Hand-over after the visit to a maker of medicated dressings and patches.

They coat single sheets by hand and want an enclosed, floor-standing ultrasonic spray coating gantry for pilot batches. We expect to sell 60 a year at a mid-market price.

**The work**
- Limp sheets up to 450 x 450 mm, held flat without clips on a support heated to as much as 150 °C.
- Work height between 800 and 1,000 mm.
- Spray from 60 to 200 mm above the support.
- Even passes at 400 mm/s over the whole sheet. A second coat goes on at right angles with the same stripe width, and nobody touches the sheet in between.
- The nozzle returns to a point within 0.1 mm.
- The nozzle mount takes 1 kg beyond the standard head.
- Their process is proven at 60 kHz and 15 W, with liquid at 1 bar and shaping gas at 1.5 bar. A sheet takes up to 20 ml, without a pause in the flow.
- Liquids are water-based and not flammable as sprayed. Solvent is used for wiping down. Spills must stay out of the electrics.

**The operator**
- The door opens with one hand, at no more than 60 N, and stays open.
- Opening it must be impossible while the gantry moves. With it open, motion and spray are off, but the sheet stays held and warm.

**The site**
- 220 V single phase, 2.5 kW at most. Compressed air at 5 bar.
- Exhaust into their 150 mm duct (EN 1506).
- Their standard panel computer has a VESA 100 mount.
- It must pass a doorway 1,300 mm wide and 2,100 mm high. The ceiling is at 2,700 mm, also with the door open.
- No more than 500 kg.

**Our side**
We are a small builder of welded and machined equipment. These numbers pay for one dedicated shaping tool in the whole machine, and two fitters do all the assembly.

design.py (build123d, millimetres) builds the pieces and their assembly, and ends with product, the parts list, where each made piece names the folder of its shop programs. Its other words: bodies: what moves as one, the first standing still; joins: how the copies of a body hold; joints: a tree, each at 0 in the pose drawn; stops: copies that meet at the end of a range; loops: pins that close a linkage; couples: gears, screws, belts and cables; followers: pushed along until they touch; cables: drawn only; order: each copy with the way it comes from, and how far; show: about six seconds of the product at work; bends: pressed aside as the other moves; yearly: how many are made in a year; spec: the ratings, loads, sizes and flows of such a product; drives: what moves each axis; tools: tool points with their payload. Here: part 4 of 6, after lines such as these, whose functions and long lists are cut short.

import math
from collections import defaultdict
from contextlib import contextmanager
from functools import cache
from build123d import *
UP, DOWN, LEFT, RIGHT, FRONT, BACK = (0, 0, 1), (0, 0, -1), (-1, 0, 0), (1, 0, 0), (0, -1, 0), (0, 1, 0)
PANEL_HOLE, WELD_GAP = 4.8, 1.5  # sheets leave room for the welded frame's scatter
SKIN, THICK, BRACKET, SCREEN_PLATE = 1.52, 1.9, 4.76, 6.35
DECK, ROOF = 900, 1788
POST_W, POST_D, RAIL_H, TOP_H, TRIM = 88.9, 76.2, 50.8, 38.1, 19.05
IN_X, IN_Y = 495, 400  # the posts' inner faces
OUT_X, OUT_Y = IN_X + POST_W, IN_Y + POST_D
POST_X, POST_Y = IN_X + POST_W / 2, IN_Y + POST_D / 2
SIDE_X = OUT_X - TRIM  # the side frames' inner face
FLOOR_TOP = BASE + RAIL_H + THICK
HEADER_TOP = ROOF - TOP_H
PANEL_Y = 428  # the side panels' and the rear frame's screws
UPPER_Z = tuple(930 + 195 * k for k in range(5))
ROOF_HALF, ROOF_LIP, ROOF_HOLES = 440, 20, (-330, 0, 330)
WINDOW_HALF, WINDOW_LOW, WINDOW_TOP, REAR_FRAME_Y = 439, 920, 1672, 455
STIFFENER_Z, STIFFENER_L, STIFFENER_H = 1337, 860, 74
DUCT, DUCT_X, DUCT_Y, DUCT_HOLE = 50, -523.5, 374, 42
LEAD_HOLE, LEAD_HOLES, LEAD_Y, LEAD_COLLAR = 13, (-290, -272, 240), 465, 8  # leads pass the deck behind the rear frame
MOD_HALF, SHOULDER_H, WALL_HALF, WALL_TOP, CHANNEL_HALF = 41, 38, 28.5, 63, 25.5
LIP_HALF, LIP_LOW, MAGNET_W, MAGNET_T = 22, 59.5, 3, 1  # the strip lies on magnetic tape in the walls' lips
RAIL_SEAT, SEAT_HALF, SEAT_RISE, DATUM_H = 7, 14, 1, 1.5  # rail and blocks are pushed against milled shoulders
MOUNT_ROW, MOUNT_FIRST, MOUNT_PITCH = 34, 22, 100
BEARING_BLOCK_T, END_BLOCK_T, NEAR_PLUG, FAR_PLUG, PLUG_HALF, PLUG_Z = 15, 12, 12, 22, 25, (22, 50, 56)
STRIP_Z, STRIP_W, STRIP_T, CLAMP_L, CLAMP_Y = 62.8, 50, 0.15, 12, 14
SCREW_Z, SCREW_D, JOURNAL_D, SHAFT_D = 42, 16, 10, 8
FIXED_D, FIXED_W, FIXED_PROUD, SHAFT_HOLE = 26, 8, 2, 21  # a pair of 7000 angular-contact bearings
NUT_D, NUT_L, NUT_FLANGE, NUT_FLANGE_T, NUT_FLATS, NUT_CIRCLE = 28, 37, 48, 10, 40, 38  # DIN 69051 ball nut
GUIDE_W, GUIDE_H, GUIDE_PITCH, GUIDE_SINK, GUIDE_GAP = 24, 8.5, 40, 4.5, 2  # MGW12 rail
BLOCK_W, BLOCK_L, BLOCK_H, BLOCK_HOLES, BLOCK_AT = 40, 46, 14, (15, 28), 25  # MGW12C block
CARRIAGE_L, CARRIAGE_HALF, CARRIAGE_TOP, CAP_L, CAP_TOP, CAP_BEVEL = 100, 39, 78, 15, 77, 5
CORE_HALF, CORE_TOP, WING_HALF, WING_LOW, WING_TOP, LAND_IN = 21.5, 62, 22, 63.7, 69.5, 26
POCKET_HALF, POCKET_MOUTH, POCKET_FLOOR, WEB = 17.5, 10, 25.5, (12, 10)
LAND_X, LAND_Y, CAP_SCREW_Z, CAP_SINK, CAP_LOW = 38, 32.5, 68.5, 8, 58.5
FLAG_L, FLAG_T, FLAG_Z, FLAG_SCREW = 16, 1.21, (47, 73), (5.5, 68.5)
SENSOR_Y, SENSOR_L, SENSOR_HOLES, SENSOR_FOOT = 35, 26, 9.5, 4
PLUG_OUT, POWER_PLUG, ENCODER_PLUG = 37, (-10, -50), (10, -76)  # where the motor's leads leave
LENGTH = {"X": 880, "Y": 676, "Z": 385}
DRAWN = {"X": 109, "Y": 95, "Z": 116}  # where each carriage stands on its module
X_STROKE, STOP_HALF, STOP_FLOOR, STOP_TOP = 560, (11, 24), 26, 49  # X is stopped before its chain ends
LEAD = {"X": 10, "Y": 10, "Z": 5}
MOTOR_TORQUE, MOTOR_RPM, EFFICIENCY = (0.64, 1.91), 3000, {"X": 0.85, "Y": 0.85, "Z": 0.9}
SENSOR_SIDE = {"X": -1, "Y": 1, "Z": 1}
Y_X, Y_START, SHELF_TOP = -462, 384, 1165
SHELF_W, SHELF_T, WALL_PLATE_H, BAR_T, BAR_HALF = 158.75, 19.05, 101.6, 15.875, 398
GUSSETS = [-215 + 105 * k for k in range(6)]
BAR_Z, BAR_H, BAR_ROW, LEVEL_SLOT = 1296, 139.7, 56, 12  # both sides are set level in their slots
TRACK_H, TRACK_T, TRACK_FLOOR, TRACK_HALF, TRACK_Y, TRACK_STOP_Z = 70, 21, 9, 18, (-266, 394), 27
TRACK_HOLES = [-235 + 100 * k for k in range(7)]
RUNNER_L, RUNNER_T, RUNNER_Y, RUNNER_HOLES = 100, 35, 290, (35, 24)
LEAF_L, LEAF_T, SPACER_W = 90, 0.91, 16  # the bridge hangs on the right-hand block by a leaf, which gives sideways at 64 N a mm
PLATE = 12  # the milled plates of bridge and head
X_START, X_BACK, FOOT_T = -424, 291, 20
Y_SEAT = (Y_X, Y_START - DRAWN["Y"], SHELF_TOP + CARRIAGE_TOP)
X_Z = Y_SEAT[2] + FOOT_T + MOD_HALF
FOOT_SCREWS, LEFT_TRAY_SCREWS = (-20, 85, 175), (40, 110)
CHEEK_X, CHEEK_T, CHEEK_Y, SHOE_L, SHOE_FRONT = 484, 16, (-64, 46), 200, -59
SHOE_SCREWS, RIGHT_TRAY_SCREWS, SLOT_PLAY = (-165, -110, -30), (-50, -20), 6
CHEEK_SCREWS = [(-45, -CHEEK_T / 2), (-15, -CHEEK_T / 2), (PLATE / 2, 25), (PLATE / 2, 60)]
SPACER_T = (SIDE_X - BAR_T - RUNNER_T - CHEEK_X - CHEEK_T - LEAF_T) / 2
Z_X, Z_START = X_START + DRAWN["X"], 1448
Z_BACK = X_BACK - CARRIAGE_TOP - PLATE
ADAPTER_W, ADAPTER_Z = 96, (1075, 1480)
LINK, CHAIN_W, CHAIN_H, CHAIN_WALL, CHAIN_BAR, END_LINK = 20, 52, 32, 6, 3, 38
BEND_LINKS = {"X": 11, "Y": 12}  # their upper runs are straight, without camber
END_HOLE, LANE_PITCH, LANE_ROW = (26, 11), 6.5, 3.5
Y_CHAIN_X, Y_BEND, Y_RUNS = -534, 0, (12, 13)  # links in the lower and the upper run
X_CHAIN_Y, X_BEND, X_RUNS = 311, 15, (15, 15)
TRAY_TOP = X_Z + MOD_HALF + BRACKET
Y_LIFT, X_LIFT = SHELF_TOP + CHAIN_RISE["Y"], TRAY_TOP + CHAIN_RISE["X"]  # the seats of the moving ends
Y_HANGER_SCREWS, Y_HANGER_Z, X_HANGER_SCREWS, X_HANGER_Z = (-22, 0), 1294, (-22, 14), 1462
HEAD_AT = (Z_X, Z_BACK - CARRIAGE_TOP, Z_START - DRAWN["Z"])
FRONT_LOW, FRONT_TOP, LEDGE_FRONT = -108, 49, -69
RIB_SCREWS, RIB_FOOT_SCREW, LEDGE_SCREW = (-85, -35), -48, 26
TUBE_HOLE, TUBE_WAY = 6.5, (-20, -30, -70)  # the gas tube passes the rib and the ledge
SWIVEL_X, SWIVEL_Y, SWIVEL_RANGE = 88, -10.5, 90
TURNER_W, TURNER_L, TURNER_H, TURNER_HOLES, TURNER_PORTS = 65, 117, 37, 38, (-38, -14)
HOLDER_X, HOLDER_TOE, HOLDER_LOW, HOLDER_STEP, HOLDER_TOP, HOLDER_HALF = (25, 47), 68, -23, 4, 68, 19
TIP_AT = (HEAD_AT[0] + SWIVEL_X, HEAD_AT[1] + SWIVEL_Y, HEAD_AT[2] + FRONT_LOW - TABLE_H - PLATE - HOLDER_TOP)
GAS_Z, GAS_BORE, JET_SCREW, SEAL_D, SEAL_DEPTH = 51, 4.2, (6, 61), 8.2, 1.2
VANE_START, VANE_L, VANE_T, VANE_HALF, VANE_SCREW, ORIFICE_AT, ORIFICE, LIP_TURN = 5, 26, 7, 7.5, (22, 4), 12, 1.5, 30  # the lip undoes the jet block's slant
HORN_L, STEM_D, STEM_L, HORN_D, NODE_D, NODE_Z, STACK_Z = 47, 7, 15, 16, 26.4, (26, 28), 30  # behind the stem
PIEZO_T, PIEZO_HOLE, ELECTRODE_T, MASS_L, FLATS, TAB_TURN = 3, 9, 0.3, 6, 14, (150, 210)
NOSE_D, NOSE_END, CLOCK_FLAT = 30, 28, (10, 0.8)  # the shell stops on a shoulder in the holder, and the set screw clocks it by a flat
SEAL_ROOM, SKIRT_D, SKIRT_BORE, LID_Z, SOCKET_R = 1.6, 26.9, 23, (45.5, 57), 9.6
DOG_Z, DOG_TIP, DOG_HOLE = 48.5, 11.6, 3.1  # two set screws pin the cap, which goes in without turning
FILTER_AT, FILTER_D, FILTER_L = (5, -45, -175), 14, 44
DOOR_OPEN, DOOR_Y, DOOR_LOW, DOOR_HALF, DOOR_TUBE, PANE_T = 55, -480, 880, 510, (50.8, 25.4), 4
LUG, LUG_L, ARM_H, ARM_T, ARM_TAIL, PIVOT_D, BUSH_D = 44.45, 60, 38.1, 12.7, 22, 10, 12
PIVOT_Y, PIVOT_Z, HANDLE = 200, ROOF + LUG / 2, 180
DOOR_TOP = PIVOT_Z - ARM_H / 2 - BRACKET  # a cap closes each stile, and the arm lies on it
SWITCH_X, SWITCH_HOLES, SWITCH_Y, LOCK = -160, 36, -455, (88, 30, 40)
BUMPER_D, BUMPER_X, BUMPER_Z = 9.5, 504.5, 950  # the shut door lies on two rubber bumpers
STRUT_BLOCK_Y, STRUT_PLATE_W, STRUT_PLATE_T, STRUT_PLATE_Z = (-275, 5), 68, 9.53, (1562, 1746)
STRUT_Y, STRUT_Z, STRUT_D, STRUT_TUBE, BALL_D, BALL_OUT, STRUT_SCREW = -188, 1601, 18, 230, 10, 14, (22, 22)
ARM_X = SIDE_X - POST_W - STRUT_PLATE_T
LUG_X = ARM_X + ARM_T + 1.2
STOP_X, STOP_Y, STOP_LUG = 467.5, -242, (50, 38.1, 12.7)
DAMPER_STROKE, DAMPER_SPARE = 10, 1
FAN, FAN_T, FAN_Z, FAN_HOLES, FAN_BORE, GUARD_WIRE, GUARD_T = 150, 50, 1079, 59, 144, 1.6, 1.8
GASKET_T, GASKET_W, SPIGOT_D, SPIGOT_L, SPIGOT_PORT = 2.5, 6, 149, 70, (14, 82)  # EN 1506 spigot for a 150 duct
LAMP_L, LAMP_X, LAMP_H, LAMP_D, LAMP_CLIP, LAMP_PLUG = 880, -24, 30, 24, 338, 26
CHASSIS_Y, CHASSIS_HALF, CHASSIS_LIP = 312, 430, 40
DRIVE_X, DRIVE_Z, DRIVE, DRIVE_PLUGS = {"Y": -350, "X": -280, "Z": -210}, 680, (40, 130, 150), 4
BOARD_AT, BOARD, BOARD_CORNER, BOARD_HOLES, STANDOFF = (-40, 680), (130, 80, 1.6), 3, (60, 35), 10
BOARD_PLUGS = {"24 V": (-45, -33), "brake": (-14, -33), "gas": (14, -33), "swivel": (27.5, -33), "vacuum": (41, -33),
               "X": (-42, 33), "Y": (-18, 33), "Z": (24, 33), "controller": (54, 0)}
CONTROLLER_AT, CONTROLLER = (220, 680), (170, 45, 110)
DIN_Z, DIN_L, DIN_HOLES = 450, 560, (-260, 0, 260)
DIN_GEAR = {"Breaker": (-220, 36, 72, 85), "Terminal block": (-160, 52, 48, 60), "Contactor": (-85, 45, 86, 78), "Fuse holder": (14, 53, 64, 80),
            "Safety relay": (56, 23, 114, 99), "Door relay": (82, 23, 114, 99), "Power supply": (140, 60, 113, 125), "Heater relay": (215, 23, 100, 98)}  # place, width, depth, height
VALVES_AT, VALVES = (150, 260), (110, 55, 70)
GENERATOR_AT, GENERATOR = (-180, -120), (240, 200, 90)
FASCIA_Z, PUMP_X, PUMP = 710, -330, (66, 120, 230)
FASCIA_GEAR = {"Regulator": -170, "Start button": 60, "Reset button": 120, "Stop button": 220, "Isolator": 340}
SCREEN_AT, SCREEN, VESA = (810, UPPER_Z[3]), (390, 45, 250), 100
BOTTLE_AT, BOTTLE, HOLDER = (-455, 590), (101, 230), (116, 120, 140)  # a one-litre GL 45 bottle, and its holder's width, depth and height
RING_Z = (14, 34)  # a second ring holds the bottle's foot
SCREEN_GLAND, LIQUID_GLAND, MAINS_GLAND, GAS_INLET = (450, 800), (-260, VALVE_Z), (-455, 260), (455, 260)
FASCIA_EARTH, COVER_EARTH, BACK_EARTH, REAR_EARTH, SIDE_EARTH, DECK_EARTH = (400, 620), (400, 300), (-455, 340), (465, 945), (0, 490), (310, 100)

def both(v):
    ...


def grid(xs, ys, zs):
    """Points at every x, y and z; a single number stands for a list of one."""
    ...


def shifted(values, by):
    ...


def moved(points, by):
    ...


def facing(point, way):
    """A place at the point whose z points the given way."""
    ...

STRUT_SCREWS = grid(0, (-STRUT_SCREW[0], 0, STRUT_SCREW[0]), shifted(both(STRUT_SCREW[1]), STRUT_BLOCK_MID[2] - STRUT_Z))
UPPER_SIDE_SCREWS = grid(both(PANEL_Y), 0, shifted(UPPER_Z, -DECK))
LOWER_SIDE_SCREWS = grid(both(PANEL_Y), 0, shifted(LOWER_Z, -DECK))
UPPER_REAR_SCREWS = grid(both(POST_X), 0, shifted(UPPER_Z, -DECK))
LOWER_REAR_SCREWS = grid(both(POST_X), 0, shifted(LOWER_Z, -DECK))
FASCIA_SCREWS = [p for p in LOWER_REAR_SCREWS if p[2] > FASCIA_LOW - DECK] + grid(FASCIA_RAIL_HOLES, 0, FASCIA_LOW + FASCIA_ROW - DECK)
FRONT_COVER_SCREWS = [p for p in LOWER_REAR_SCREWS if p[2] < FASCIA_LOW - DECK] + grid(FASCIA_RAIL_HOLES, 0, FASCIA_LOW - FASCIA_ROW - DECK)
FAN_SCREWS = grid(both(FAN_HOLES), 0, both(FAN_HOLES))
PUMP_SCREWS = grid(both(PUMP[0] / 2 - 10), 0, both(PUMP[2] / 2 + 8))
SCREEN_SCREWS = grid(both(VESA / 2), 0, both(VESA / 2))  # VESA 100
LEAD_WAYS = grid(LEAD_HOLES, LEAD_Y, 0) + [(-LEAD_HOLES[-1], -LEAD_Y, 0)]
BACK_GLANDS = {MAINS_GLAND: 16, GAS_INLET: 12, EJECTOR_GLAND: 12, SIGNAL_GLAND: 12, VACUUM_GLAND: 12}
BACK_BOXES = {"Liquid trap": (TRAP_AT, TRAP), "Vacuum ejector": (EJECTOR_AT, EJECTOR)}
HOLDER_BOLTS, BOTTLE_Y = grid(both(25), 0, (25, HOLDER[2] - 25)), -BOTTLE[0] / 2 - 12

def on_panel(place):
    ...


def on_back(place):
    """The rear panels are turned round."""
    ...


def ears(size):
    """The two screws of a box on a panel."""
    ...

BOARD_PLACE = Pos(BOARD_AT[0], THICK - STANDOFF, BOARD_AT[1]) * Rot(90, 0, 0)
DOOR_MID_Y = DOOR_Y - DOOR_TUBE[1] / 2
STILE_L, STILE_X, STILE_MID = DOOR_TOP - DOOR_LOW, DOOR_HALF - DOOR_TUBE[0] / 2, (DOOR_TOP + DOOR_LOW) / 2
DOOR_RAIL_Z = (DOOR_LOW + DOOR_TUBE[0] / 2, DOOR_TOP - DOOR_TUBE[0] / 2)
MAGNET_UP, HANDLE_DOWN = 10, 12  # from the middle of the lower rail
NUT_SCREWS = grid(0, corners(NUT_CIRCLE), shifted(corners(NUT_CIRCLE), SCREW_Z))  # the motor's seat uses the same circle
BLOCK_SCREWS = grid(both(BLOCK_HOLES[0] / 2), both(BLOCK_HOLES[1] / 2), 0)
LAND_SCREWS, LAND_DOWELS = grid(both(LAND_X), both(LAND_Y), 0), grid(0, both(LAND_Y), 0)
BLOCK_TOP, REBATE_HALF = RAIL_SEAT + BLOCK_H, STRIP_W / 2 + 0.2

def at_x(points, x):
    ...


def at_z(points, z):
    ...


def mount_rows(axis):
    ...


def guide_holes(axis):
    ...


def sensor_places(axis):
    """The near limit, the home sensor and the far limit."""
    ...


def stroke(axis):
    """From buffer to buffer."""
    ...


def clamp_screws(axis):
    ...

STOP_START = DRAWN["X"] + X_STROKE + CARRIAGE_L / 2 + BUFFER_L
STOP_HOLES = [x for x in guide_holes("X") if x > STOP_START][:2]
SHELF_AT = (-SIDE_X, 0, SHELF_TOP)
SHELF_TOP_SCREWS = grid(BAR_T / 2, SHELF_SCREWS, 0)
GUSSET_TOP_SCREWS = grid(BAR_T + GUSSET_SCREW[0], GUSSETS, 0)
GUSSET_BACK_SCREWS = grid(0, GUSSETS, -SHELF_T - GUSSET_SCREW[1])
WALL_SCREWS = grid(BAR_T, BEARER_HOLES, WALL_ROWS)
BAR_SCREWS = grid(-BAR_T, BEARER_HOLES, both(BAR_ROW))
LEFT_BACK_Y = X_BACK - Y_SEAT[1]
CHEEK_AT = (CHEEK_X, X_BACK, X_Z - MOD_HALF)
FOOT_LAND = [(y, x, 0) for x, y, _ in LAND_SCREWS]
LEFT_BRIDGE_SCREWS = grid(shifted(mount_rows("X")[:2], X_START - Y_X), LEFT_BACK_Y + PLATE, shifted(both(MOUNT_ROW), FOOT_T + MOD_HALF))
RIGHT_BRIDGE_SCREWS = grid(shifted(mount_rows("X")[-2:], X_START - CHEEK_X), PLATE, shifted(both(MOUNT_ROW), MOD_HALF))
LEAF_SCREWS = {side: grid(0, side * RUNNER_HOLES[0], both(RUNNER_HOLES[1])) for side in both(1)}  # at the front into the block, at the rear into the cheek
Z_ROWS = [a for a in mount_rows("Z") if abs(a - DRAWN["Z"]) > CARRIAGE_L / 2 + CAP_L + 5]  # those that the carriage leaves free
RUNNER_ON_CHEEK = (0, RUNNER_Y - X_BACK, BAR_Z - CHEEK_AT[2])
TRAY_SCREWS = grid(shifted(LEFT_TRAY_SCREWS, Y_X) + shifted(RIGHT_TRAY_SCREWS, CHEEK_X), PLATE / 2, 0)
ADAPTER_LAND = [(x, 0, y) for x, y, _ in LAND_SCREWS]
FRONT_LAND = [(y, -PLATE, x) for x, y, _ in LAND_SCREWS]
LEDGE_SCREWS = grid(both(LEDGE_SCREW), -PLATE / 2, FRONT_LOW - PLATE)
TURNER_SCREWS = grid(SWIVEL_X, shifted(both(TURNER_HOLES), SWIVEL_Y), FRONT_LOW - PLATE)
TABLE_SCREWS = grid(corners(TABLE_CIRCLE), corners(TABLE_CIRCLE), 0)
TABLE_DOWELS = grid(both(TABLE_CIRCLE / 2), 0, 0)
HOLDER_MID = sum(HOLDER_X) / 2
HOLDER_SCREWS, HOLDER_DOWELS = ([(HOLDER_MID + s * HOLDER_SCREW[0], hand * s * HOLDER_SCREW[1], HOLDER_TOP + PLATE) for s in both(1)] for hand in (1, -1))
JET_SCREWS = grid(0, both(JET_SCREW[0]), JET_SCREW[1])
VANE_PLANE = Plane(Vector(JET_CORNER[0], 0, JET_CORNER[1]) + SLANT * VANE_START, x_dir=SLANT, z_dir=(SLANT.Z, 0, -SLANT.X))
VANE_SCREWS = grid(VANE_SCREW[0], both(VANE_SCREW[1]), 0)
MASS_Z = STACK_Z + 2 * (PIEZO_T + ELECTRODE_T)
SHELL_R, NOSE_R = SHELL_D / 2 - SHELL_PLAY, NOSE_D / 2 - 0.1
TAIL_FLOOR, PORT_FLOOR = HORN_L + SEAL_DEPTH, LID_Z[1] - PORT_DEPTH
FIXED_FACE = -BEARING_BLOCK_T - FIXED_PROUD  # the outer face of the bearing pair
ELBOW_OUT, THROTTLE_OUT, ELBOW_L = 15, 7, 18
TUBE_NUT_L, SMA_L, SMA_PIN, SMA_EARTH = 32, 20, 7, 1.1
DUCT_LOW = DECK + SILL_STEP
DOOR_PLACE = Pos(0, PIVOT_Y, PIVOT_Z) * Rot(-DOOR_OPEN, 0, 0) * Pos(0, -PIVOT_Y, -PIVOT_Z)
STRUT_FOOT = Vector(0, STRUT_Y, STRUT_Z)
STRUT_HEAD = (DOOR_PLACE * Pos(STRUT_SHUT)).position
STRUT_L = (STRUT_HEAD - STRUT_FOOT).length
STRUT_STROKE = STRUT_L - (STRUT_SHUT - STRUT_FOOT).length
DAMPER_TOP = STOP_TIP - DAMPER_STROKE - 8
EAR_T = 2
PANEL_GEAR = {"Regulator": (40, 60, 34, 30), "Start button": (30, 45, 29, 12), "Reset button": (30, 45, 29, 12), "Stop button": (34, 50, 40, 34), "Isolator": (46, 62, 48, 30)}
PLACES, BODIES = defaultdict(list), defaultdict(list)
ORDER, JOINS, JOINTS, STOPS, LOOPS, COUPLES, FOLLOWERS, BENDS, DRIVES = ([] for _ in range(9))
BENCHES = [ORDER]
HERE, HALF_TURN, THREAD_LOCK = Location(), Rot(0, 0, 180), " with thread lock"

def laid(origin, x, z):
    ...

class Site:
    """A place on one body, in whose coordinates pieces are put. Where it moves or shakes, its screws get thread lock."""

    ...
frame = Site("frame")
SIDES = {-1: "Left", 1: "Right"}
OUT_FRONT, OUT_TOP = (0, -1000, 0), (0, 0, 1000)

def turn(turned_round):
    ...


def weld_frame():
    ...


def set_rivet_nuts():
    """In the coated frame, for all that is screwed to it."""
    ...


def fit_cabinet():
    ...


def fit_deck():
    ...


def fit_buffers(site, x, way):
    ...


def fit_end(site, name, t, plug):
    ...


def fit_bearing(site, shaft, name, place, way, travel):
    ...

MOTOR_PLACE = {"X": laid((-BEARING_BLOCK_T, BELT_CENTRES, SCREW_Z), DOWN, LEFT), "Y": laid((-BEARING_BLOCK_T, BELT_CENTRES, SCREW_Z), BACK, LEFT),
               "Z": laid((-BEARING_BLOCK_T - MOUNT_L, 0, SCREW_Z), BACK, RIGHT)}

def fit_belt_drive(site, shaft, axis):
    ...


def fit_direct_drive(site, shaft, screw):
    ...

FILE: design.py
def fit_module(site, axis, base, moves):
    """One linear module on its base. Rail and carriage are pushed against their shoulders while their screws are tightened."""
    length, side = LENGTH[axis], SENSOR_SIDE[axis]
    slide, shaft = site.at((DRAWN[axis], 0, 0), moves), site.at(body=f"{axis} screw")
    site.put(f"{axis} magnetic tape", grid(0, both((LIP_HALF + REBATE_HALF) / 2), STRIP_Z), UP, 10, glue=[base])
    for a in sensor_places(axis):
        sensor = site.at(Pos(a, side * SENSOR_Y, SHOULDER_H) * turn(side < 0))
        sensor.put("Fork sensor", HERE, UP, 30)
        sensor.buttons(grid(both(SENSOR_HOLES), 0, SENSOR_FOOT), UP, d=3)
    site.put(f"{axis} profile rail", (0, 0, RAIL_SEAT), UP, 60)
    site.caps(4, 10, grid([x for x in guide_holes(axis) if x not in STOP_HOLES], 0, RAIL_SEAT + GUIDE_H), UP, GUIDE_SINK)
    if axis == "X":
        with site.bench("X stop", RIGHT, length - STOP_START + 20):
            site.put("Stroke stop", (STOP_START, 0, 0))
            fit_buffers(site, STOP_START, LEFT)
        site.caps(4, 25, grid(STOP_HOLES, 0, STOP_FLOOR), UP, 0)
    slide.put("Rail block", grid(both(BLOCK_AT), 0, RAIL_SEAT), LEFT, DRAWN[axis] + 60)
    carriage = slide.put("Carriage", HERE, UP, 50)
    lifters = [carriage] + [slide.put("Slide tape", (0, y, WING_TOP), UP, 20, glue=[carriage]) for y in both(CORE_HALF)]
    slide.caps(3, 8, [(x + dx, y, POCKET_FLOOR) for x, y, _ in BLOCK_SCREWS for dx in both(BLOCK_AT)], UP, 0)
    screw, nut = shaft.set(f"{axis} ball screw", laid((0, 0, SCREW_Z), UP, RIGHT)) + slide.set(f"{axis} ball nut", laid((-CARRIAGE_L / 2, 0, SCREW_Z), UP, RIGHT))
    site.step([screw, nut], LEFT, length)
    slide.caps(5, 20, at_x(NUT_SCREWS, -CARRIAGE_L / 2 - NUT_FLANGE_T), LEFT, 0)
    fit_end(site, "Bearing block", BEARING_BLOCK_T, NEAR_PLUG)
    for k in (1, 0):
        fit_bearing(site, shaft, "Thrust bearing", facing((FIXED_FACE + k * FIXED_W, 0, SCREW_Z), RIGHT), LEFT, 50)
    shaft.put("Bearing nut" + THREAD_LOCK, facing((FIXED_FACE, 0, SCREW_Z), LEFT), LEFT, 40)
    site.put("Shim", facing((FIXED_FACE, 0, SCREW_Z), LEFT), LEFT, 40)
    inner, _ = fit_bearing(site, shaft, "Tail bearing", facing((length - FAR_PLUG + 1, 0, SCREW_Z), RIGHT), RIGHT, 40)
    JOINS.append([inner, screw, "press"])  # its outer ring floats in the end block
    fit_end(site.at(Pos(length, 0, 0) * HALF_TURN), "End block", END_BLOCK_T, FAR_PLUG)
    strip = site.put(f"{axis} cover strip", (0, 0, STRIP_Z), UP, 25)
    site.put("Strip clamp", grid((CLAMP_L / 2, length - CLAMP_L / 2), 0, STRIP_Z + STRIP_T), UP, 10)
    site.buttons(clamp_screws(axis), UP, STRIP_T + SKIN, d=3)
    for s in SIDES:
        end = slide.at(Pos(s * CARRIAGE_L / 2, 0, 0) * turn(s < 0))
        lifters.append(end.put("Carriage cap", HERE, UP, 25))
        end.caps(3, 12, grid(CAP_L, both(LAND_Y), CAP_SCREW_Z), RIGHT, CAP_SINK)
    BENDS.extend([strip, lifter] for lifter in lifters)
    flank = slide.at(Pos(0, side * CARRIAGE_HALF, 0) * turn(side > 0))
    flank.put("Sensor flag", HERE, UP, 35)
    flank.buttons(grid(both(FLAG_SCREW[0]), 0, FLAG_SCREW[1]), FRONT, FLAG_T, d=3)
    motor = fit_direct_drive(site, shaft, screw) if axis == "Z" else fit_belt_drive(site, shaft, axis)
    slide.dowels(carriage, at_z(LAND_DOWELS, CARRIAGE_TOP), UP)
    site.joint(axis, "slide", moves, (DRAWN[axis], 0, RAIL_SEAT + GUIDE_H), RIGHT, range=stroke(axis))
    site.joint(f"{axis} screw", "hinge", shaft.body, (FIXED_FACE, 0, SCREW_Z), RIGHT)
    COUPLES.append({"follows": f"{axis} screw", "drive": axis, "ratio": -360 / LEAD[axis], "between": [screw, nut], "unit": True})
    rated, peak = (round(torque * EFFICIENCY[axis] * 2000 * math.pi / LEAD[axis], -1) for torque in MOTOR_TORQUE)
    DRIVES.append({"joint": axis, "by": list(motor), "rated": rated, "peak": peak, "speed": MOTOR_RPM / 60 * LEAD[axis], "brake": axis == "Z"})


y_module = Site("frame", laid((Y_X, Y_START, SHELF_TOP), FRONT, UP), True)
x_module = Site("bridge", laid((X_START, X_BACK, X_Z), RIGHT, FRONT))
z_module = Site("saddle", laid((Z_X, Z_BACK, Z_START), DOWN, FRONT))
bridge, saddle, head, nozzle = Site("bridge"), Site("saddle"), Site("head", HEAD_AT), Site("nozzle", TIP_AT)
spigot = frame.at(laid((0, OUT_Y + SKIN + GUARD_T, FAN_Z), RIGHT, BACK))


def fit_y_axis(post):
    wall = Site("frame", SHELF_AT, True)
    with wall.bench("Wall bracket", [(0, 0, 200), (300, 0, 0), OUT_FRONT]):
        wall.put("Wall plate")
        wall.put("Gusset", grid(BAR_T, GUSSETS, -SHELF_T), RIGHT, 20)
        wall.caps(5, 20, GUSSET_BACK_SCREWS, LEFT)
    wall.caps(6, 20, WALL_SCREWS, RIGHT)
    frame.put("Wiring duct", (DUCT_X, IN_Y, DUCT_LOW), [(0, 0, 3), (200, 0, 0), OUT_FRONT], glue=[post])
    with wall.bench("Y axis", [(250, 0, 0), (0, -950, 0)]):
        wall.put("Y shelf")
        base = y_module.put("Y module base", HERE, UP, 30)
        y_module.caps(5, 50, grid(mount_rows("Y"), both(MOUNT_ROW), SHOULDER_H), UP, 0)
        fit_module(y_module, "Y", base, "bridge")
    over_module = [(0, 0, 100), (300, 0, 0), OUT_TOP]
    wall.caps(6, 25, SHELF_TOP_SCREWS, UP, via=over_module)
    wall.caps(5, 20, GUSSET_TOP_SCREWS, UP, SHELF_T - 11, over_module)
    bar = Site("frame", (SIDE_X, 0, BAR_Z), True)
    bar.put("Backing bar", HERE, LEFT, 100)
    bar.caps(6, 20, BAR_SCREWS, LEFT, via=[(-200, 0, 0), OUT_TOP])
    track = bar.at((-BAR_T, 0, 0))
    inward = [(-200, 0, 0), OUT_TOP]
    track.put("Side guide rail", HERE, inward)
    track.caps(5, 12, grid(-TRACK_FLOOR, TRACK_HOLES, 0), LEFT, 5, inward)
    track.at(body="bridge").put("Side guide block", (0, RUNNER_Y, 0), [(0, TRACK_Y[0] - RUNNER_Y - RUNNER_L / 2 - 2, 0), *inward])
    track.put("Guide stop", (0, TRACK_Y[0], 0), inward)
    track.caps(4, 16, grid(-TRACK_T / 2, TRACK_Y[0] - PLATE, both(TRACK_STOP_Z)), FRONT, via=inward)


def fit_bridge():
    seat, cheek = bridge.at(Y_SEAT), bridge.at(CHEEK_AT)
    leaf = cheek.at((CHEEK_T + SPACER_T, *RUNNER_ON_CHEEK[1:]))
    with seat.bench("Left bridge bracket", UP, 30):
        seat.put("Bridge foot")
        seat.put("Left back plate", HERE, UP, 20)
        seat.caps(5, 20, grid(FOOT_SCREWS, LEFT_BACK_Y + PLATE / 2, 0), DOWN, FOOT_T - 10.5)
    seat.caps(5, 20, at_z(FOOT_LAND, FOOT_T), UP, FOOT_T - 10.5)
    with cheek.bench("Right bridge bracket", LEFT, 60):
        cheek.put("Bridge shoe")
        cheek.put("Right back plate", HERE, UP, 20)
        cheek.caps(5, 20, grid(SHOE_SCREWS, PLATE / 2, -CHEEK_T), DOWN)
        cheek.put("Bridge cheek", HERE, RIGHT, 20)
        cheek.caps(5, 20, [(CHEEK_T, y, z) for y, z in CHEEK_SCREWS], RIGHT)
        leaf.put("Runner spacer", (-SPACER_T, RUNNER_HOLES[0], 0), RIGHT, 20)
        leaf.put("Runner leaf", HERE, RIGHT, 20)
        leaf.buttons(LEAF_SCREWS[1], RIGHT, LEAF_T, d=5, length=16)
    leaf.put("Runner spacer", (LEAF_T, -RUNNER_HOLES[0], 0), [(0, 0, 100), (-200, 0, 0), OUT_TOP])
    leaf.buttons(LEAF_SCREWS[-1], LEFT, d=5, length=16, via=[(-CHEEK_T - SPACER_T, 0, 0)])
    with bridge.bench("X axis", FRONT, 120):
        fit_module(x_module, "X", x_module.put("X module base"), "saddle")
    seat.caps(6, 20, LEFT_BRIDGE_SCREWS, BACK, 0)
    cheek.caps(6, 20, RIGHT_BRIDGE_SCREWS, BACK, 0)
    tray = bridge.at((0, X_BACK, TRAY_TOP - BRACKET))
    tray.put("Chain tray", HERE, BACK, 80)
    tray.buttons(TRAY_SCREWS, UP, BRACKET, length=12)
    hanger = bridge.at((Y_X, X_BACK + PLATE, Y_HANGER_Z))
    hanger.put("Y chain hanger", HERE, UP, 80)
    hanger.buttons(grid(Y_HANGER_SCREWS, BRACKET, 0), BACK, length=12)


def fit_z_axis():
    adapter = saddle.at((Z_X, Z_BACK, X_Z))
    adapter.put("Z adapter", HERE, FRONT, 30)
    adapter.caps(5, 16, ADAPTER_LAND, FRONT)
    with saddle.bench("Z axis", FRONT, 120):
        fit_module(z_module, "Z", z_module.put("Z module base"), "head")
    z_module.caps(5, 50, grid(Z_ROWS, both(MOUNT_ROW), SHOULDER_H), UP, 0)
    hanger = saddle.at((Z_X, Z_BACK + PLATE, X_HANGER_Z))
    hanger.put("X chain hanger", HERE, BACK, 30)
    hanger.buttons(grid(X_HANGER_SCREWS, BRACKET, 0), BACK, length=12)


def fit_nozzle():
    """The stack is preloaded on the horn's bolt; the shell holds the horn at its node, between two O-rings. The leads are soldered to the socket before the cap goes in."""
    axis = nozzle.at(laid((0, 0, 0), UP, RIGHT))
    with axis.bench("Nozzle", UP, 100):
        axis.put("Horn")
        axis.put("Node O-ring", (0, 0, NODE_Z[1] + SEAL_ROOM / 2), UP, 40)
        axis.put("Insulating sleeve", (0, 0, STACK_Z), UP, 35)
        for k, angle in enumerate(TAB_TURN):
            z = STACK_Z + k * (PIEZO_T + ELECTRODE_T)
            axis.put("Piezo ring", (0, 0, z), UP, 35)
            axis.put("Electrode", Pos(0, 0, z + PIEZO_T) * Rot(0, 0, angle), UP, 35)
        axis.put("Back mass", (0, 0, MASS_Z), UP, 30)
        axis.put("Node O-ring", (0, 0, NODE_Z[0] - SEAL_ROOM / 2), DOWN, 35)
        axis.put("Nozzle shell", HERE, DOWN, 60)
        with axis.bench("Connector cap", UP, 40):
            axis.put("Nozzle cap")
            axis.put("SMA socket", (SOCKET_R, 0, LID_Z[1]), UP, 15)
            axis.put("Port O-ring", (0, 0, HORN_L + SEAL_DEPTH / 2), DOWN, 25)
        for s in SIDES:
            axis.screws("Set", 3, 4, [(0, s * DOG_TIP, DOG_Z)], (0, s, 0), 4)
        axis.put("Tube nut", (0, 0, PORT_FLOOR), UP, 30)
    nozzle.screws("Set", 4, 5, [(HOLDER_MID, 0, CLOCK_FLAT[1] - SHELL_R)], DOWN, 5)


GAS_ELBOW = laid((HOLDER_X[1], 0, GAS_Z), (0, 0.6, -0.8), RIGHT)
AIR_ELBOWS = [laid((SWIVEL_X + TURNER_W / 2, SWIVEL_Y + y, FRONT_LOW + TURNER_H - 10), UP, RIGHT) for y in TURNER_PORTS]


def fit_head():
    with head.bench("Head", FRONT, 90):
        head.put("Front plate")
        head.put("Head rib", HERE, FRONT, 20)
        head.caps(4, 16, grid(0, 0, RIB_SCREWS), BACK)
        head.put("Head ledge", HERE, DOWN, 20)
        head.caps(5, 16, LEDGE_SCREWS, DOWN)
        head.caps(4, 16, [(0, RIB_FOOT_SCREW, FRONT_LOW - PLATE)], DOWN)
        place = (SWIVEL_X, SWIVEL_Y, FRONT_LOW)
        actuator = head.set("Rotary actuator", place) + head.at(body="nozzle").set("Rotary actuator table", place)
        head.step(actuator, UP, 30)
        head.caps(6, 16, TURNER_SCREWS, DOWN)
        head.put("Air throttle", AIR_ELBOWS, RIGHT, 10)
        with nozzle.bench("Holder", DOWN, 20):
            plate = nozzle.put("Swivel plate")
            nozzle.dowels(plate, at_z(TABLE_DOWELS, HOLDER_TOP + PLATE), UP)
            nozzle.dowels(plate, at_z(HOLDER_DOWELS, HOLDER_TOP), DOWN)
            nozzle.put("Nozzle holder", HERE, DOWN, 20)
            nozzle.caps(4, 16, HOLDER_SCREWS, UP)
        nozzle.caps(5, 16, at_z(TABLE_SCREWS, HOLDER_TOP), DOWN)
        nozzle.put("Gas O-ring", facing((HOLDER_X[0] + SEAL_DEPTH / 2, 0, GAS_Z), LEFT), LEFT, 10)
        with nozzle.bench("Air jet", LEFT, 70):
            nozzle.put("Jet block")
            vane = nozzle.at(VANE_PLANE.location)
            vane.put("Gas O-ring", (ORIFICE_AT, 0, SEAL_DEPTH / 2), UP, 10)
            vane.put("Air deflector", HERE, UP, 10)
            vane.caps(3, 12, at_z(VANE_SCREWS, VANE_T), UP, 0)
        nozzle.caps(3, 25, at_x(JET_SCREWS, HOLDER_X[1]), RIGHT)
        nozzle.put("Gas elbow", GAS_ELBOW, RIGHT, 10)
        fit_nozzle()
    head.caps(5, 16, FRONT_LAND, FRONT)
    BENCHES[-1].append({"put": head.set("Gas filter", facing(FILTER_AT, LEFT)), "in_place": "threaded"})  # pushed on to its two tubes
    head.joint("swivel", "hinge", "nozzle", place, UP, range=[0, SWIVEL_RANGE])
    DRIVES.append({"joint": "swivel", "by": actuator, "rated": 1.8, "peak": 1.8, "speed": 180})


def fit_chain(axis, start, moving, runs):
    """A drag chain from its fixed end; gives its links. Those of the lower run never lift, and have no joints"""
    bends = [0] * runs[0] + [180 / BEND_LINKS[axis]] * BEND_LINKS[axis] + [0] * (runs[1] - 1)
    start.put("Chain fixed end", HERE, [(0, 0, 5), (300, 0, 0), (0, 0, 100)])
    start.buttons(grid(-END_HOLE[0], both(END_HOLE[1]), CHAIN_BAR - CHAIN_H / 2), UP, via=[(300, 0, 0), (0, 0, 100)])
    links, pin = [], start
    for k, bend in enumerate(bends):
        link = pin.at(Rot(0, -bend, 0), f"{axis} link {k}" if k >= runs[0] else None)
        BENCHES[-1].append({"put": link.set("Chain link"), "in_place": "opened"})  # its cheeks spring over the last link's pins
        if k >= runs[0]:
            free = (0, 30.2) if k == runs[0] else (-3, 28)
            pin.joint(link.body, "hinge", link.body, (0, 0, 0), FRONT, range=shifted(free, -bend), limp=True)
        links.append(link)
        pin = link.at((LINK, 0, 0))
    end = pin.at(body=moving)
    BENCHES[-1].append({"put": end.set("Chain moving end"), "in_place": "opened"})
    end.buttons(grid(END_HOLE[0], both(END_HOLE[1]), CHAIN_H / 2 - CHAIN_BAR), DOWN, via=[(0, 0, -30), (-150, 0, 0)])
    LOOPS.append({"between": [pin.body, moving], "at": pin.point(), "axis": pin.way(BACK)})
    return start, links, end


def fit_panel(name, place, screws, earth=None):
    site = frame.at(place)
    if earth:
        with site.bench(f"{name} {len(PLACES[name]) + 1}", FRONT, 20):
            site.earth_stud(site.put(name), on_panel(earth), BACK, SKIN)
    elif name:
        site.put(name, HERE, FRONT, 20)
    site.buttons(screws, FRONT, SKIN, length=12)


def fit_gland(site, x, z, d=12):
    site.put(f"Gland M{d}", facing((x, -SKIN, z - DECK), FRONT), FRONT, 15)
    site.put(f"Thin nut M{d}x1.5", facing((x, 0, z - DECK), BACK), BACK, 15)


def fit_panels(rails, deck):
    back, front = Pos(0, OUT_Y, DECK) * HALF_TURN, Pos(0, -OUT_Y, DECK)
    frame.put("Rear frame", (0, REAR_FRAME_Y, DECK), BACK, 100)
    for s in SIDES:
        frame.put("Packing washer", [facing(p, (-s, 0, 0)) for p in grid(s * IN_X, PANEL_Y, UPPER_Z)], BACK, 70)
        frame.buttons(grid(s * (IN_X - WELD_GAP - SKIN), PANEL_Y, UPPER_Z), (-s, 0, 0), length=12, via=[(-s * 300, 0, 0), (0, -40, 0), OUT_TOP])
    bead = frame.set("Deck seal", (0, 0, DECK))
    BENCHES[-1].append({"put": bead, "in_place": "poured"})
    JOINS.append([*bead, deck, "glue"])
    for x, y, _ in LEAD_WAYS:
        side = 1 if y > 0 else -1
        frame.put("Lead bush", (x, y, DECK), [(0, 0, 60), (0, 100 * side, 0)], snap=[rails[side]])
    with frame.bench("Rear wall", BACK, 80):
        sheet = frame.put("Rear panel", back)
        frame.put("Stiffener", (0, OUT_Y, STIFFENER_Z), FRONT, 20, weld=[sheet])  # spot welds
        frame.at(back).earth_stud(sheet, on_back(REAR_EARTH), BACK, SKIN)
        fan, bolts = frame.at(laid((0, OUT_Y, FAN_Z), RIGHT, FRONT)), [(x, z, 0) for x, _, z in FAN_SCREWS]
        parts = fan.set("Fan") + fan.at(body="fan impeller").set("Fan impeller")
        fan.step(parts, UP, 20)
        fan.put("Fan guard", (0, 0, FAN_T), UP, 20)
        fan.caps(4, 65, at_z(bolts, FAN_T + GUARD_T), UP, 0)
        fan.put("Fan guard", laid((0, 0, -SKIN), RIGHT, DOWN), DOWN, 20)
        fan.put("Duct gasket", laid((0, 0, -SKIN), RIGHT, DOWN), DOWN, 20, glue=[sheet])
        spigot.put("Duct flange", HERE, UP, 20)
        spigot.put("Lock nut M4", at_z(bolts, 1), UP, 15)
        spigot.put("Airflow switch", facing((0, SPIGOT_PORT[1], SPIGOT_PORT[0]), BACK), BACK, 45)
    fan.joint("fan", "hinge", "fan impeller", (0, 0, FAN_T / 2), UP)
    DRIVES.append({"joint": "fan", "by": parts, "rated": 0.05, "peak": 0.08, "speed": 15600})
    fit_panel(None, back, UPPER_REAR_SCREWS)
    with frame.bench("Cabinet rear", BACK, 30):
        rear = frame.at(back)
        rear.earth_stud(rear.put("Cabinet back"), on_back(BACK_EARTH), BACK, SKIN)
        for (x, z), d in BACK_GLANDS.items():
            fit_gland(rear, -x, z, d)
        for name, (place, size) in BACK_BOXES.items():
            box = rear.at(on_back(place)).at((0, -SKIN, 0))
            box.put(name, HERE, FRONT, 20)
            box.bolts(moved(ears(size), (0, -EAR_T, 0)), FRONT, EAR_T + SKIN)
    fit_panel(None, back, LOWER_REAR_SCREWS)
    fascia = frame.at(front)
    with fascia.bench("Control panel", FRONT, 150):
        fascia.earth_stud(fascia.put("Fascia"), on_panel(FASCIA_EARTH), BACK, SKIN)
        pump = fascia.at((PUMP_X, 0, FASCIA_Z - DECK))
        pump.put("Syringe pump", HERE, BACK, 50)
        pump.buttons(PUMP_SCREWS, FRONT, SKIN)
        for name, x in FASCIA_GEAR.items():
            hole = fascia.at(laid((x, 0, FASCIA_Z - DECK), RIGHT, FRONT))
            hole.put(name, HERE, DOWN, 20)
            hole.put(f"{name} head", (0, 0, SKIN), UP, 20)
        for x, z in (SCREEN_GLAND, LIQUID_GLAND):
            fit_gland(fascia, x, z)
        shelf = fascia.at(on_panel(BOTTLE_AT)).at((0, -SKIN, 0))
        holder = shelf.put("Bottle holder", HERE, FRONT, 20)
        shelf.bolts([(x, -SKIN, z) for x, _, z in HOLDER_BOLTS if z > RING_Z[1]], FRONT, 2 * SKIN)
        shelf.put("Bottle ring", HERE, FRONT, HOLDER[1] + 10)
        shelf.bolts([(x, -2 * SKIN, z) for x, _, z in HOLDER_BOLTS if z < RING_Z[1]], FRONT, 3 * SKIN)
    fit_panel(None, front, FASCIA_SCREWS)
    shelf.put("Liquid bottle", (0, BOTTLE_Y, 0), UP, HOLDER[2] + 5, rests=[holder])
    fit_panel("Front cover", front, FRONT_COVER_SCREWS, COVER_EARTH)
    for s in SIDES:
        side = Pos(s * OUT_X, 0, DECK) * Rot(0, 0, s * 90)
        fit_panel("Side panel", side, UPPER_SIDE_SCREWS)
        fit_panel("Cabinet side", side, LOWER_SIDE_SCREWS, SIDE_EARTH)
    rail = frame.at((0, IN_Y, ROOF - TOP_H / 2))
    clips = [rail.put("Lamp clip", (x, 0, 0), FRONT, 20) for x in both(LAMP_CLIP)]
    rail.buttons(grid(both(LAMP_CLIP), -0.8, 0), FRONT, length=12)
    rail.put("Tube lamp", (LAMP_X, 0, 0), FRONT, 30, clamp=clips)
    arm = frame.at((POST_X, -OUT_Y, SCREEN_AT[1]))
    arm.put("Screen bracket", HERE, FRONT, 20)
    arm.buttons(grid(0, -SCREEN_PLATE, shifted(UPPER_Z[2:], -SCREEN_AT[1])), FRONT, length=16)
    screen = frame.at((SCREEN_AT[0], -OUT_Y, SCREEN_AT[1]))
    screen.put("Touch screen", (0, -SCREEN_PLATE, 0), FRONT, 20)
    screen.buttons(SCREEN_SCREWS, BACK, length=12)


def fit_door(posts):
    door, face, plungers = Site("door", DOOR_PLACE), DOOR_Y - DOOR_TUBE[1], {}
    for s, hand in SIDES.items():
        inward = (-s, 0, 0)
        frame.put("Strut plate", (ARM_X if s > 0 else -ARM_X - STRUT_PLATE_T, STRUT_Y, STRUT_Z), inward, 20)
        Site("frame", shakes=True).caps(6, 25, moved(STRUT_SCREWS, (s * ARM_X, STRUT_Y, STRUT_Z)), inward, 0)
        damper = frame.at((s * STOP_X, STOP_Y, HEADER_TOP))
        plungers[s] = damper.at(body=f"{hand} damper rod").set("Door damper rod")
        damper.step(damper.set("Door damper") + plungers[s], DOWN, 60)
        damper.put("Thin nut M12x1", (0, 0, STOP_LUG[2]), UP, 45)
        damper.joint(f"{hand} damper", "slide", f"{hand} damper rod", (0, 0, DAMPER_TOP), UP, range=[-DAMPER_STROKE, 0])
        bumper = frame.put("Door bumper", facing((s * BUMPER_X, -OUT_Y, BUMPER_Z), BACK), FRONT, 10, glue=[posts[s][-1]])
    with frame.bench("Door", UP, 120):
        lower = door.put("Lower door rail", (0, DOOR_MID_Y, DOOR_RAIL_Z[0]))
        stiles = [door.put("Door stile", (s * STILE_X, DOOR_MID_Y, STILE_MID), (s, 0, 0), 20, weld=[lower]) for s in SIDES]
        upper = door.put("Upper door rail", (0, DOOR_MID_Y, DOOR_RAIL_Z[1]), FRONT, 40, weld=stiles)
        for s, stile in zip(SIDES, stiles):
            cap = door.put("Stile cap", (s * STILE_X, DOOR_MID_Y, DOOR_TOP), UP, 20, weld=[stile])
            arm = door.put("Door arm", (s * (ARM_X + ARM_T / 2), PIVOT_Y, PIVOT_Z), UP, 20, weld=[cap])
            FOLLOWERS.append({"joint": f"{SIDES[s]} damper", "between": [*plungers[s], arm], "toward": 1})
            door.put("Pivot bush", facing((s * (ARM_X + ARM_T), PIVOT_Y, PIVOT_Z), (s, 0, 0)), (s, 0, 0), 20, press=[arm])
        door.put("Door glass", (0, face, STILE_MID), FRONT, 20, glue=[lower, upper, *stiles])  # the glazing tape isn't drawn
        grip = door.at((0, face, DOOR_RAIL_Z[0] - HANDLE_DOWN))
        grip.put("Door handle", HERE, FRONT, 20)
        grip.put("Cap screw M6x16" + THREAD_LOCK, [facing(p, BACK) for p in grid(both(HANDLE / 2), THICK, 0)], BACK, 45)
        magnet = door.at(laid((SWITCH_X, DOOR_Y, DOOR_RAIL_Z[0] + MAGNET_UP), RIGHT, BACK))
        magnet.rivet_nuts("Lower door rail", grid(both(SWITCH_HOLES), 0, 0), UP)
        magnet.put("Door magnet", HERE, UP, 20)
        magnet.buttons(grid(both(SWITCH_HOLES), 0, 3), UP, length=12)
    along = STRUT_HEAD - STRUT_FOOT
    for s, hand in SIDES.items():
        inward, out = (-s, 0, 0), Vector(s, 0, 0)
        frame.put("Shoulder screw" + THREAD_LOCK, facing((s * LUG_X, PIVOT_Y, PIVOT_Z), inward), inward, 32)
        tube = Site(f"{hand} strut tube", laid(STRUT_FOOT + out * (ARM_X - BALL_OUT), out, along))
        rod = tube.at(body=f"{hand} strut rod")
        strut = tube.set("Gas strut tube") + rod.set("Gas strut rod")
        studs = frame.set("Gas strut ball stud", facing(STRUT_FOOT + out * ARM_X, inward)) + Site("door").set("Gas strut ball stud", facing(STRUT_HEAD + out * ARM_X, inward))
        frame.step(strut + studs, [(-s * 200, 0, 0), (0, 100, 0), OUT_TOP])
        frame.joint(f"{hand} strut", "hinge", tube.body, tube.point(), RIGHT)
        tube.joint(f"{hand} strut stroke", "slide", rod.body, (0, 0, STRUT_TUBE), UP, range=[-STRUT_STROKE, 0])
        LOOPS.append({"between": [rod.body, "door"], "at": rod.point((0, 0, STRUT_L)), "axis": list(RIGHT)})
    frame.joint("door", "hinge", "door", (0, PIVOT_Y, PIVOT_Z), RIGHT, range=[0, DOOR_OPEN], holds_by=strut)  # from open to shut
    STOPS.extend([{"joint": "door", "at": DOOR_OPEN, "between": [stile, bumper]}, {"joint": "door", "at": 0, "between": strut}])


posts, deck_rails = weld_frame()
set_rivet_nuts()
fit_cabinet()
deck = fit_deck()
fit_y_axis(posts[-1][1])
fit_bridge()
fit_z_axis()
fit_head()
CHAINS = {"Y": fit_chain("Y", Site("frame", laid((Y_CHAIN_X, Y_BEND + Y_RUNS[0] * LINK, SHELF_TOP + CHAIN_H / 2), FRONT, UP), True), "bridge", Y_RUNS),
          "X": fit_chain("X", bridge.at((X_BEND - X_RUNS[0] * LINK, X_CHAIN_Y, TRAY_TOP + CHAIN_H / 2)), "saddle", X_RUNS)}
fit_panels(deck_rails, deck)
fit_door(posts)
frame.put("Roof", (0, 0, ROOF), BACK, 2 * OUT_Y + 20)
frame.buttons(grid(ROOF_HOLES, both(POST_Y), ROOF + SKIN), UP, length=12)

# ---------------------------------------------------------------- Cables and tubes

BLACK, GREY, BLUE, PALE, EARTH = "black rubber", "grey rubber", "#2a6fc0 plastic", "#e8e6dc plastic", "#7fae2e plastic"
LOOM_Y, RISER_Z, DROP_Z = 120, 800, 820  # the loom lies in front of the switchgear; its trunking and ties aren't drawn


def run(site, points, d):
    """Straight lengths through the points, with bends of three diameters."""
    points = [Vector(p) for k, p in enumerate(points) if k == 0 or math.dist(p, points[k - 1]) > 0.01]
    ways = [(b - a).normalized() for a, b in zip(points, points[1:])]
    marks = [(points[0], ways[0])]
    for corner, before, after in zip(points[1:], ways, ways[1:]):
        back = 3.2 * d * math.tan(math.radians(before.get_angle(after)) / 2)
        marks += [(corner - before * back, before), (corner + after * back, after)] if back > 0.05 else []
    return [[site.body, site.point(p), site.way(way)] for p, way in marks + [(points[-1], ways[-1])]]


def hang(site, points, first, last):
    """A free curve through the points."""
    points = [Vector(p) for p in points]
    ways = [Vector(first), *[(b - p).normalized() + (p - a).normalized() for a, p, b in zip(points, points[1:], points[2:])], Vector(last)]
    return [[site.body, site.point(p), site.way(way.normalized())] for p, way in zip(points, ways)]


def loom(start, end, lane):
    """From one terminal in the cabinet to another; each is given by its points, from the terminal outward."""
    (x0, _, z0), (x1, _, z1), y = start[-1], end[-1], LOOM_Y - 7 * lane
    knee = [(x1, y, z0)] if min(abs(x1 - x0), abs(z1 - z0)) > 45 else []
    return [*start, (x0, y, z0), *knee, (x1, y, z1), *reversed(end)]


def din(name, side, across=0):
    """The upper (1) or lower (-1) terminals of a unit on the rail."""
    x, _, depth, h = DIN_GEAR[name]
    return [(x + across, CHASSIS_Y - 0.7 * depth, DIN_Z + side * (22 + h / 2) / 2)]


def front(at, size, across, up):
    return [(at[0] + across, CHASSIS_Y - size[1], at[1] + up)]


def drive_plug(axis, k, across=0):
    """From the lowest: motor, mains, encoder, controller."""
    return [(DRIVE_X[axis] + across, CHASSIS_Y - DRIVE[1] - 6, DRIVE_Z + DRIVE[2] * ((k + 0.5) / DRIVE_PLUGS - 0.5))]

def board_plug(name):
    x, y = BOARD_PLUGS[name]
    return [tuple(Site("frame", Pos(0, CHASSIS_Y, 0) * BOARD_PLACE).point((x, y, BOARD[2])))]


def fascia_back(name, across=0, up=0):
    return [(FASCIA_GEAR[name] + across, PANEL_GEAR[name][1] - OUT_Y, FASCIA_Z + up)]


def generator_back(across):
    return [(GENERATOR_AT[0] + across, GENERATOR_AT[1] + GENERATOR[1] / 2, FLOOR_TOP + 60)]


def pump_back(up):
    return [(PUMP_X, PUMP[1] - OUT_Y, FASCIA_Z + up)]


def controller(across, up):
    return front(CONTROLLER_AT, CONTROLLER, across, up)


def valve(across, up):
    return front(VALVES_AT, VALVES, across, up)


def from_rear(hole, z, across=0):
    """From above a hole at the deck's rear edge, down and round the mounting plate."""
    x = LEAD_HOLES[hole] + across
    side = math.copysign(CHASSIS_HALF + 20, x)
    return [(x, LEAD_Y, z), (side, LEAD_Y, z)]


def from_outside(gland, way, across=0):
    """From a unit on the cabinet's back, along the way, and in through a gland."""
    x, z = gland
    return [*way, (x + across, way[-1][1], z), (x + across, IN_Y, z)]


def lug(point, way):
    """An earth lead leaves its stud or screw."""
    start = Vector(point) + Vector(way) * 2 + Vector(RIGHT if way[0] == 0 else UP) * 3
    return [tuple(start), tuple(start + Vector(way) * 40)]


def through_chain(axis, column, row):
    start, links, end = CHAINS[axis]
    spots = [(start, -END_LINK + 6)] + [(link, LINK / 2) for link in links if link.body != start.body or link is links[0]] + [(end, END_LINK - 6)]
    spots.insert(2, (start, (Y_RUNS if axis == "Y" else X_RUNS)[0] * LINK - LINK / 2))
    return [[site.body, site.point((x, column, row)), site.way(RIGHT)] for site, x in spots]


def to_bridge(k, source, d, onward):
    """Line k, from the cabinet up the duct, through the Y chain and along the bridge."""
    column, row = LANE_PITCH * (k // 2 - 2.5), LANE_ROW * (-1) ** k
    x, y, z = Y_CHAIN_X + column, DUCT_Y + 7 * (k % 4 - 1.5), SHELF_TOP + CHAIN_H / 2 + row
    riser = DUCT_X + 7 * (k // 4 - 1)
    mouth = Y_BEND + Y_RUNS[0] * LINK + END_LINK
    duct = [(x, mouth + 8, z), (x, mouth + 25, z), (riser, y, z), (riser, y, RISER_Z - 7 * (k % 4))]
    top, behind = Y_LIFT + CHAIN_H / 2 - row, X_BACK + 42 + row
    return run(frame, loom(source, duct, k), d) + through_chain("Y", column, row) + run(bridge, [(x, X_BACK + PLATE, top), (x, behind, top), (-485, behind, top), *onward], d)


def to_saddle(k, source, d, onward):
    """On through the X chain, and round to the right of the Z module."""
    column, row = LANE_PITCH * (k // 2 - 1.5), LANE_ROW * (-1) ** k
    y, low, high = X_CHAIN_Y + column, TRAY_TOP + CHAIN_H / 2 + row, X_LIFT + CHAIN_H / 2 - row
    mouth, turn_x, near = X_BEND - X_RUNS[0] * LINK - END_LINK, Z_X - 34 - column, Z_BACK + 40 - column
    climb = [(-450, X_CHAIN_Y + 19, low), (mouth - 50, y, low), (mouth - 5, y, low)]
    loop = [(mouth - 1, y, high), (turn_x - 8, y, high), (turn_x - 8, near, high), (onward[0][0], near, high), *onward]
    return to_bridge(k, source, d, climb) + through_chain("X", column, row) + run(saddle, loop, d)


def motor_plug(site, axis, plug, back=0):
    y, z = plug
    return tuple(site.at(MOTOR_PLACE[axis]).point((PLUG_OUT, y, z + back)))


def sensor_end(site, axis, k, end, back=0):
    """The near (-1) or far (1) end of a sensor's foot."""
    return tuple(site.point((sensor_places(axis)[k] + end * (SENSOR_L / 2 + back), SENSOR_SIDE[axis] * (MOD_HALF + 2), SHOULDER_H + 2)))


def x_motor_lead(k, plug, socket):
    x, y, z = motor_plug(x_module, "X", plug)
    return to_bridge(k, drive_plug("X", socket), 6, [(-455, X_BACK + 25, z), (-420, y, z), (x, y, z)])


def y_motor_lead(hole, plug, socket):
    x, y, z = motor_plug(y_module, "Y", plug)
    way = [(x, y, z), (x, y + 70, z), (x - 10, y + 80, z - 195), (LEAD_HOLES[0] - 12, LEAD_Y - 3 + 6 * hole, WINDOW_LOW + 16), (LEAD_HOLES[hole], LEAD_Y, WINDOW_LOW - 6), *from_rear(hole, DROP_Z - 10 * hole)]
    return run(frame, loom(drive_plug("Y", socket), way, 12 + hole), 6)


def z_motor_lead(k, plug, socket):
    x, y, z = motor_plug(z_module, "Z", plug)
    side, dip = Z_X + ADAPTER_W / 2 + 4, Z_START - 5
    return to_saddle(k, drive_plug("Z", socket), 6, [(side, Z_BACK, X_LIFT - 10), (side, y + 36, dip), (side - 4, y, dip), (x + 1, y, z - 50), (x, y, z)])


def to_head(k, source, d, across, ahead):
    """Down the right of the Z module, from where it hangs free."""
    x, y = Z_X + ADAPTER_W / 2 + 4 + across, Z_BACK - 6 - ahead
    return to_saddle(k, source, d, [(x, Z_BACK + 14, X_LIFT - 10), (x, y, Z_START - 5), (x + 3, y, Z_START - 30)])


def air_line(k, port):
    """A loop beside the Z module pays out as the head goes down."""
    x, y, z = Vector(head.at(AIR_ELBOWS[port]).point((ELBOW_L - 8, 0, THROTTLE_OUT))) - Vector(HEAD_AT)
    lane = 56 + 4.5 * port
    loop = [(lane, 70, -48), (lane, 54, -65), (lane, 38, -48), (lane - 5, 36, 18), (lane - 5, 18, 36), (lane + 4, 0, 20), (x - 18, y + 8, -10), (x, y, z + 28), (x, y, z)]
    return to_head(k, valve(10 + 20 * port, 20), 4, 4.5, 14 - 5 * port) + hang(head, loop, DOWN, DOWN)


def sensor_links(site, axis):
    """The three sensors of an axis share one lead."""
    (near, home, _), u, w = sensor_places(axis), SENSOR_SIDE[axis], SHOULDER_H + 2
    edge = CARRIAGE_HALF + FLAG_T / 2 + 6
    bow = run(site, [(near + 4, u * edge, w), (near + 4, u * (edge + 7), w), (home - 4, u * (edge + 7), w), (home - 4, u * edge, w)], 2)
    return [(2, BLACK, bow), (2, BLACK, run(Site(site.body), [sensor_end(site, axis, 1, 1), sensor_end(site, axis, 2, -1)], 2))]


def pigtail(k, across):
    """From an electrode's tab, nearly half round the stack, to the socket; it is long enough to be soldered with the cap drawn out."""
    start, low = math.remainder(TAB_TURN[k], 360), STACK_Z + (k + 1) * (PIEZO_T + ELECTRODE_T)
    coil = [(SOCKET_R * math.cos(math.radians(start * (1 - t))), SOCKET_R * math.sin(math.radians(start * (1 - t))), low + t * (LID_Z[0] - 4 - low)) for t in (0, 0.2, 0.4, 0.6, 0.8)]
    pin = grid(SOCKET_R, across, (LID_Z[0] - 0.5, LID_Z[1] - SMA_PIN))
    return hang(nozzle.at(laid((0, 0, 0), UP, RIGHT)), coil + pin, Vector(coil[1]) - Vector(coil[0]), UP)


def head_lines():
    """Each hangs free from the top of the Z module, with slack for the whole stroke."""
    filter_in, filter_out = (Vector(FILTER_AT) - Vector(v, 0, 0) for v in (0, FILTER_L))
    x, y, z = TUBE_WAY
    coax = to_head(4, generator_back(-90), 5, 0, 0) + hang(head, [(54, 24, 40), (54, 6, -8), (52, 56, -66), (53, 60, -130)], (0, -0.7, -1), DOWN) + hang(
        nozzle, [(-22, 52, 18), (25, 36, -8), (85, 28, -14), (124, 14, -3), (105, 0, SOCKET_R), (LID_Z[1] + SMA_L, 0, SOCKET_R)], (0.4, -0.2, -1), LEFT)
    port, (gland, level) = -OUT_Y - 25, LIQUID_GLAND
    outlet = [(PUMP_X + 20, port, level), (PUMP_X + 42, port, level), (PUMP_X + 42, port - 30, level), (gland, port - 30, level), (gland, 70 - IN_Y, level),
              (DUCT_X, 70 - IN_Y, RISER_Z - 7)]  # along the left wall, away from the switchgear
    dip = (BOTTLE_AT[0], BOTTLE_Y - OUT_Y - SKIN)
    intake = run(frame, [(*dip, BOTTLE_AT[1] + 8), (*dip, BOTTLE_AT[1] + BOTTLE[1] + 25), (PUMP_X - 60, port, BOTTLE_AT[1] + BOTTLE[1] + 25), (PUMP_X - 60, port, level), (PUMP_X - 20, port, level)], 3)
    liquid = to_head(5, outlet, 3, 0, 5) + hang(saddle.at(HEAD_AT), [(54, 72, -60), (53, 94, -115), (46, 97, -170), (48, 96, -225)], DOWN, (0.3, -0.2, -1)) + hang(
        nozzle, [(-18, 78, -48), (12, 54, -36), (45, 38, -16), (90, 32, -12), (120, 16, -6), (105, 0, 0), (PORT_FLOOR + 3, 0, 0)], (1, -0.8, -0.2), LEFT)
    gas_in = to_head(6, valve(-30, 20), 4, 0, 9) + hang(head, [(50, 14, 38), (49, -6, -12), (51, 32, -56)], (0, -0.7, -1), (0, 0.7, -1)) + run(
        head, [(51, 40, -76), (51, 40, -92), (51, y, -92), (20, y, z), (x, y, z), (x, y, -128)], 4) + hang(
        head, [(-4, -36, -150), (18, -42, -160), (17, -45, -175), filter_in - Vector(6, 0, 0)], (0.7, -0.1, -0.6), LEFT)
    elbow = nozzle.at(GAS_ELBOW)
    gas_out = hang(head, [filter_out + Vector(6, 0, 0), filter_out, filter_out + Vector(-12, 13, 0), filter_out + Vector(0, 26, 0), (20, -10, -175), (60, 32, -180)], LEFT, (1, 0.6, -0.3)) + hang(
        nozzle, [(20, 50, 18), (52, 40, 16)], RIGHT, (1, -0.5, 0)) + hang(elbow, [(ELBOW_L + 8, 0, ELBOW_OUT), (ELBOW_L - 8, 0, ELBOW_OUT)], LEFT, LEFT)
    leads = [(0.6, "#c0281e plastic", pigtail(0, 0)), (0.6, BLACK, pigtail(1, -SMA_EARTH))]
    groove = SWIVEL_X - TURNER_W / 2 + 1.2, SWIVEL_Y + TURNER_L / 2, FRONT_LOW + 15
    sensor = Vector(sensor_end(z_module, "Z", 0, -1)) - Vector(HEAD_AT)
    switches = hang(saddle.at(HEAD_AT), [sensor, sensor + (7, 14, 8), (51, 74, 30), (51, 74, -60)], (0.5, 0.3, 1), DOWN) + hang(
        head, [(51, 75, -195), (54, 66, -206), (groove[0], 57, -195), (groove[0], 57, groove[2] - 9), groove], DOWN, FRONT)
    return [*leads, (2, BLACK, switches), (5, BLACK, coax), (3, PALE, intake), (3, PALE, liquid), (4, BLACK, gas_in), (4, BLACK, gas_out), (4, PALE, air_line(7, 0)), (4, PALE, air_line(3, 1))]


def axis_lines():
    x_sensor, y_sensor, z_sensor = sensor_end(x_module, "X", 1, 1), sensor_end(y_module, "Y", 0, -1), sensor_end(z_module, "Z", 0, -1)
    under = X_Z - MOD_HALF - 14
    x_tail = [(-450, X_BACK + 30, X_Z), (-205, X_BACK + 30, X_Z), (-205, X_BACK + 30, under), (-205, x_sensor[1], under), (x_sensor[0] + 25, *x_sensor[1:]), x_sensor]
    x, y, z = y_sensor
    y_tail = [y_sensor, (x + 2.5, y + 30, z), (x + 2.5, y + 30, SHELF_TOP + 5), (-385, y + 30, SHELF_TOP + 5), (-355, 440, 1010), (LEAD_HOLES[0] - 12, LEAD_Y, WINDOW_LOW + 18),
              (LEAD_HOLES[1] + 3.5, LEAD_Y, WINDOW_LOW - 4), *from_rear(1, DROP_Z - 20, 3.5)]
    x, y, z = z_sensor
    return [(6, BLACK, z_motor_lead(0, POWER_PLUG, 0)), (6, BLACK, z_motor_lead(1, ENCODER_PLUG, 2)),
            (4, BLACK, to_saddle(2, board_plug("Z"), 4, [(x + 9, Z_BACK + 14, X_LIFT - 10), (x + 9, y + 10, Z_START), (x, y, z + 25), z_sensor])),
            (6, BLACK, x_motor_lead(8, POWER_PLUG, 0)), (6, BLACK, x_motor_lead(9, ENCODER_PLUG, 2)), (4, BLACK, to_bridge(10, board_plug("X"), 4, x_tail)),
            (6, BLACK, y_motor_lead(0, POWER_PLUG, 0)), (6, BLACK, y_motor_lead(1, ENCODER_PLUG, 2)), (3, BLACK, run(frame, loom(board_plug("Y"), y_tail, 14), 3)),
            *sensor_links(x_module, "X"), *sensor_links(y_module, "Y"), *sensor_links(z_module, "Z")]
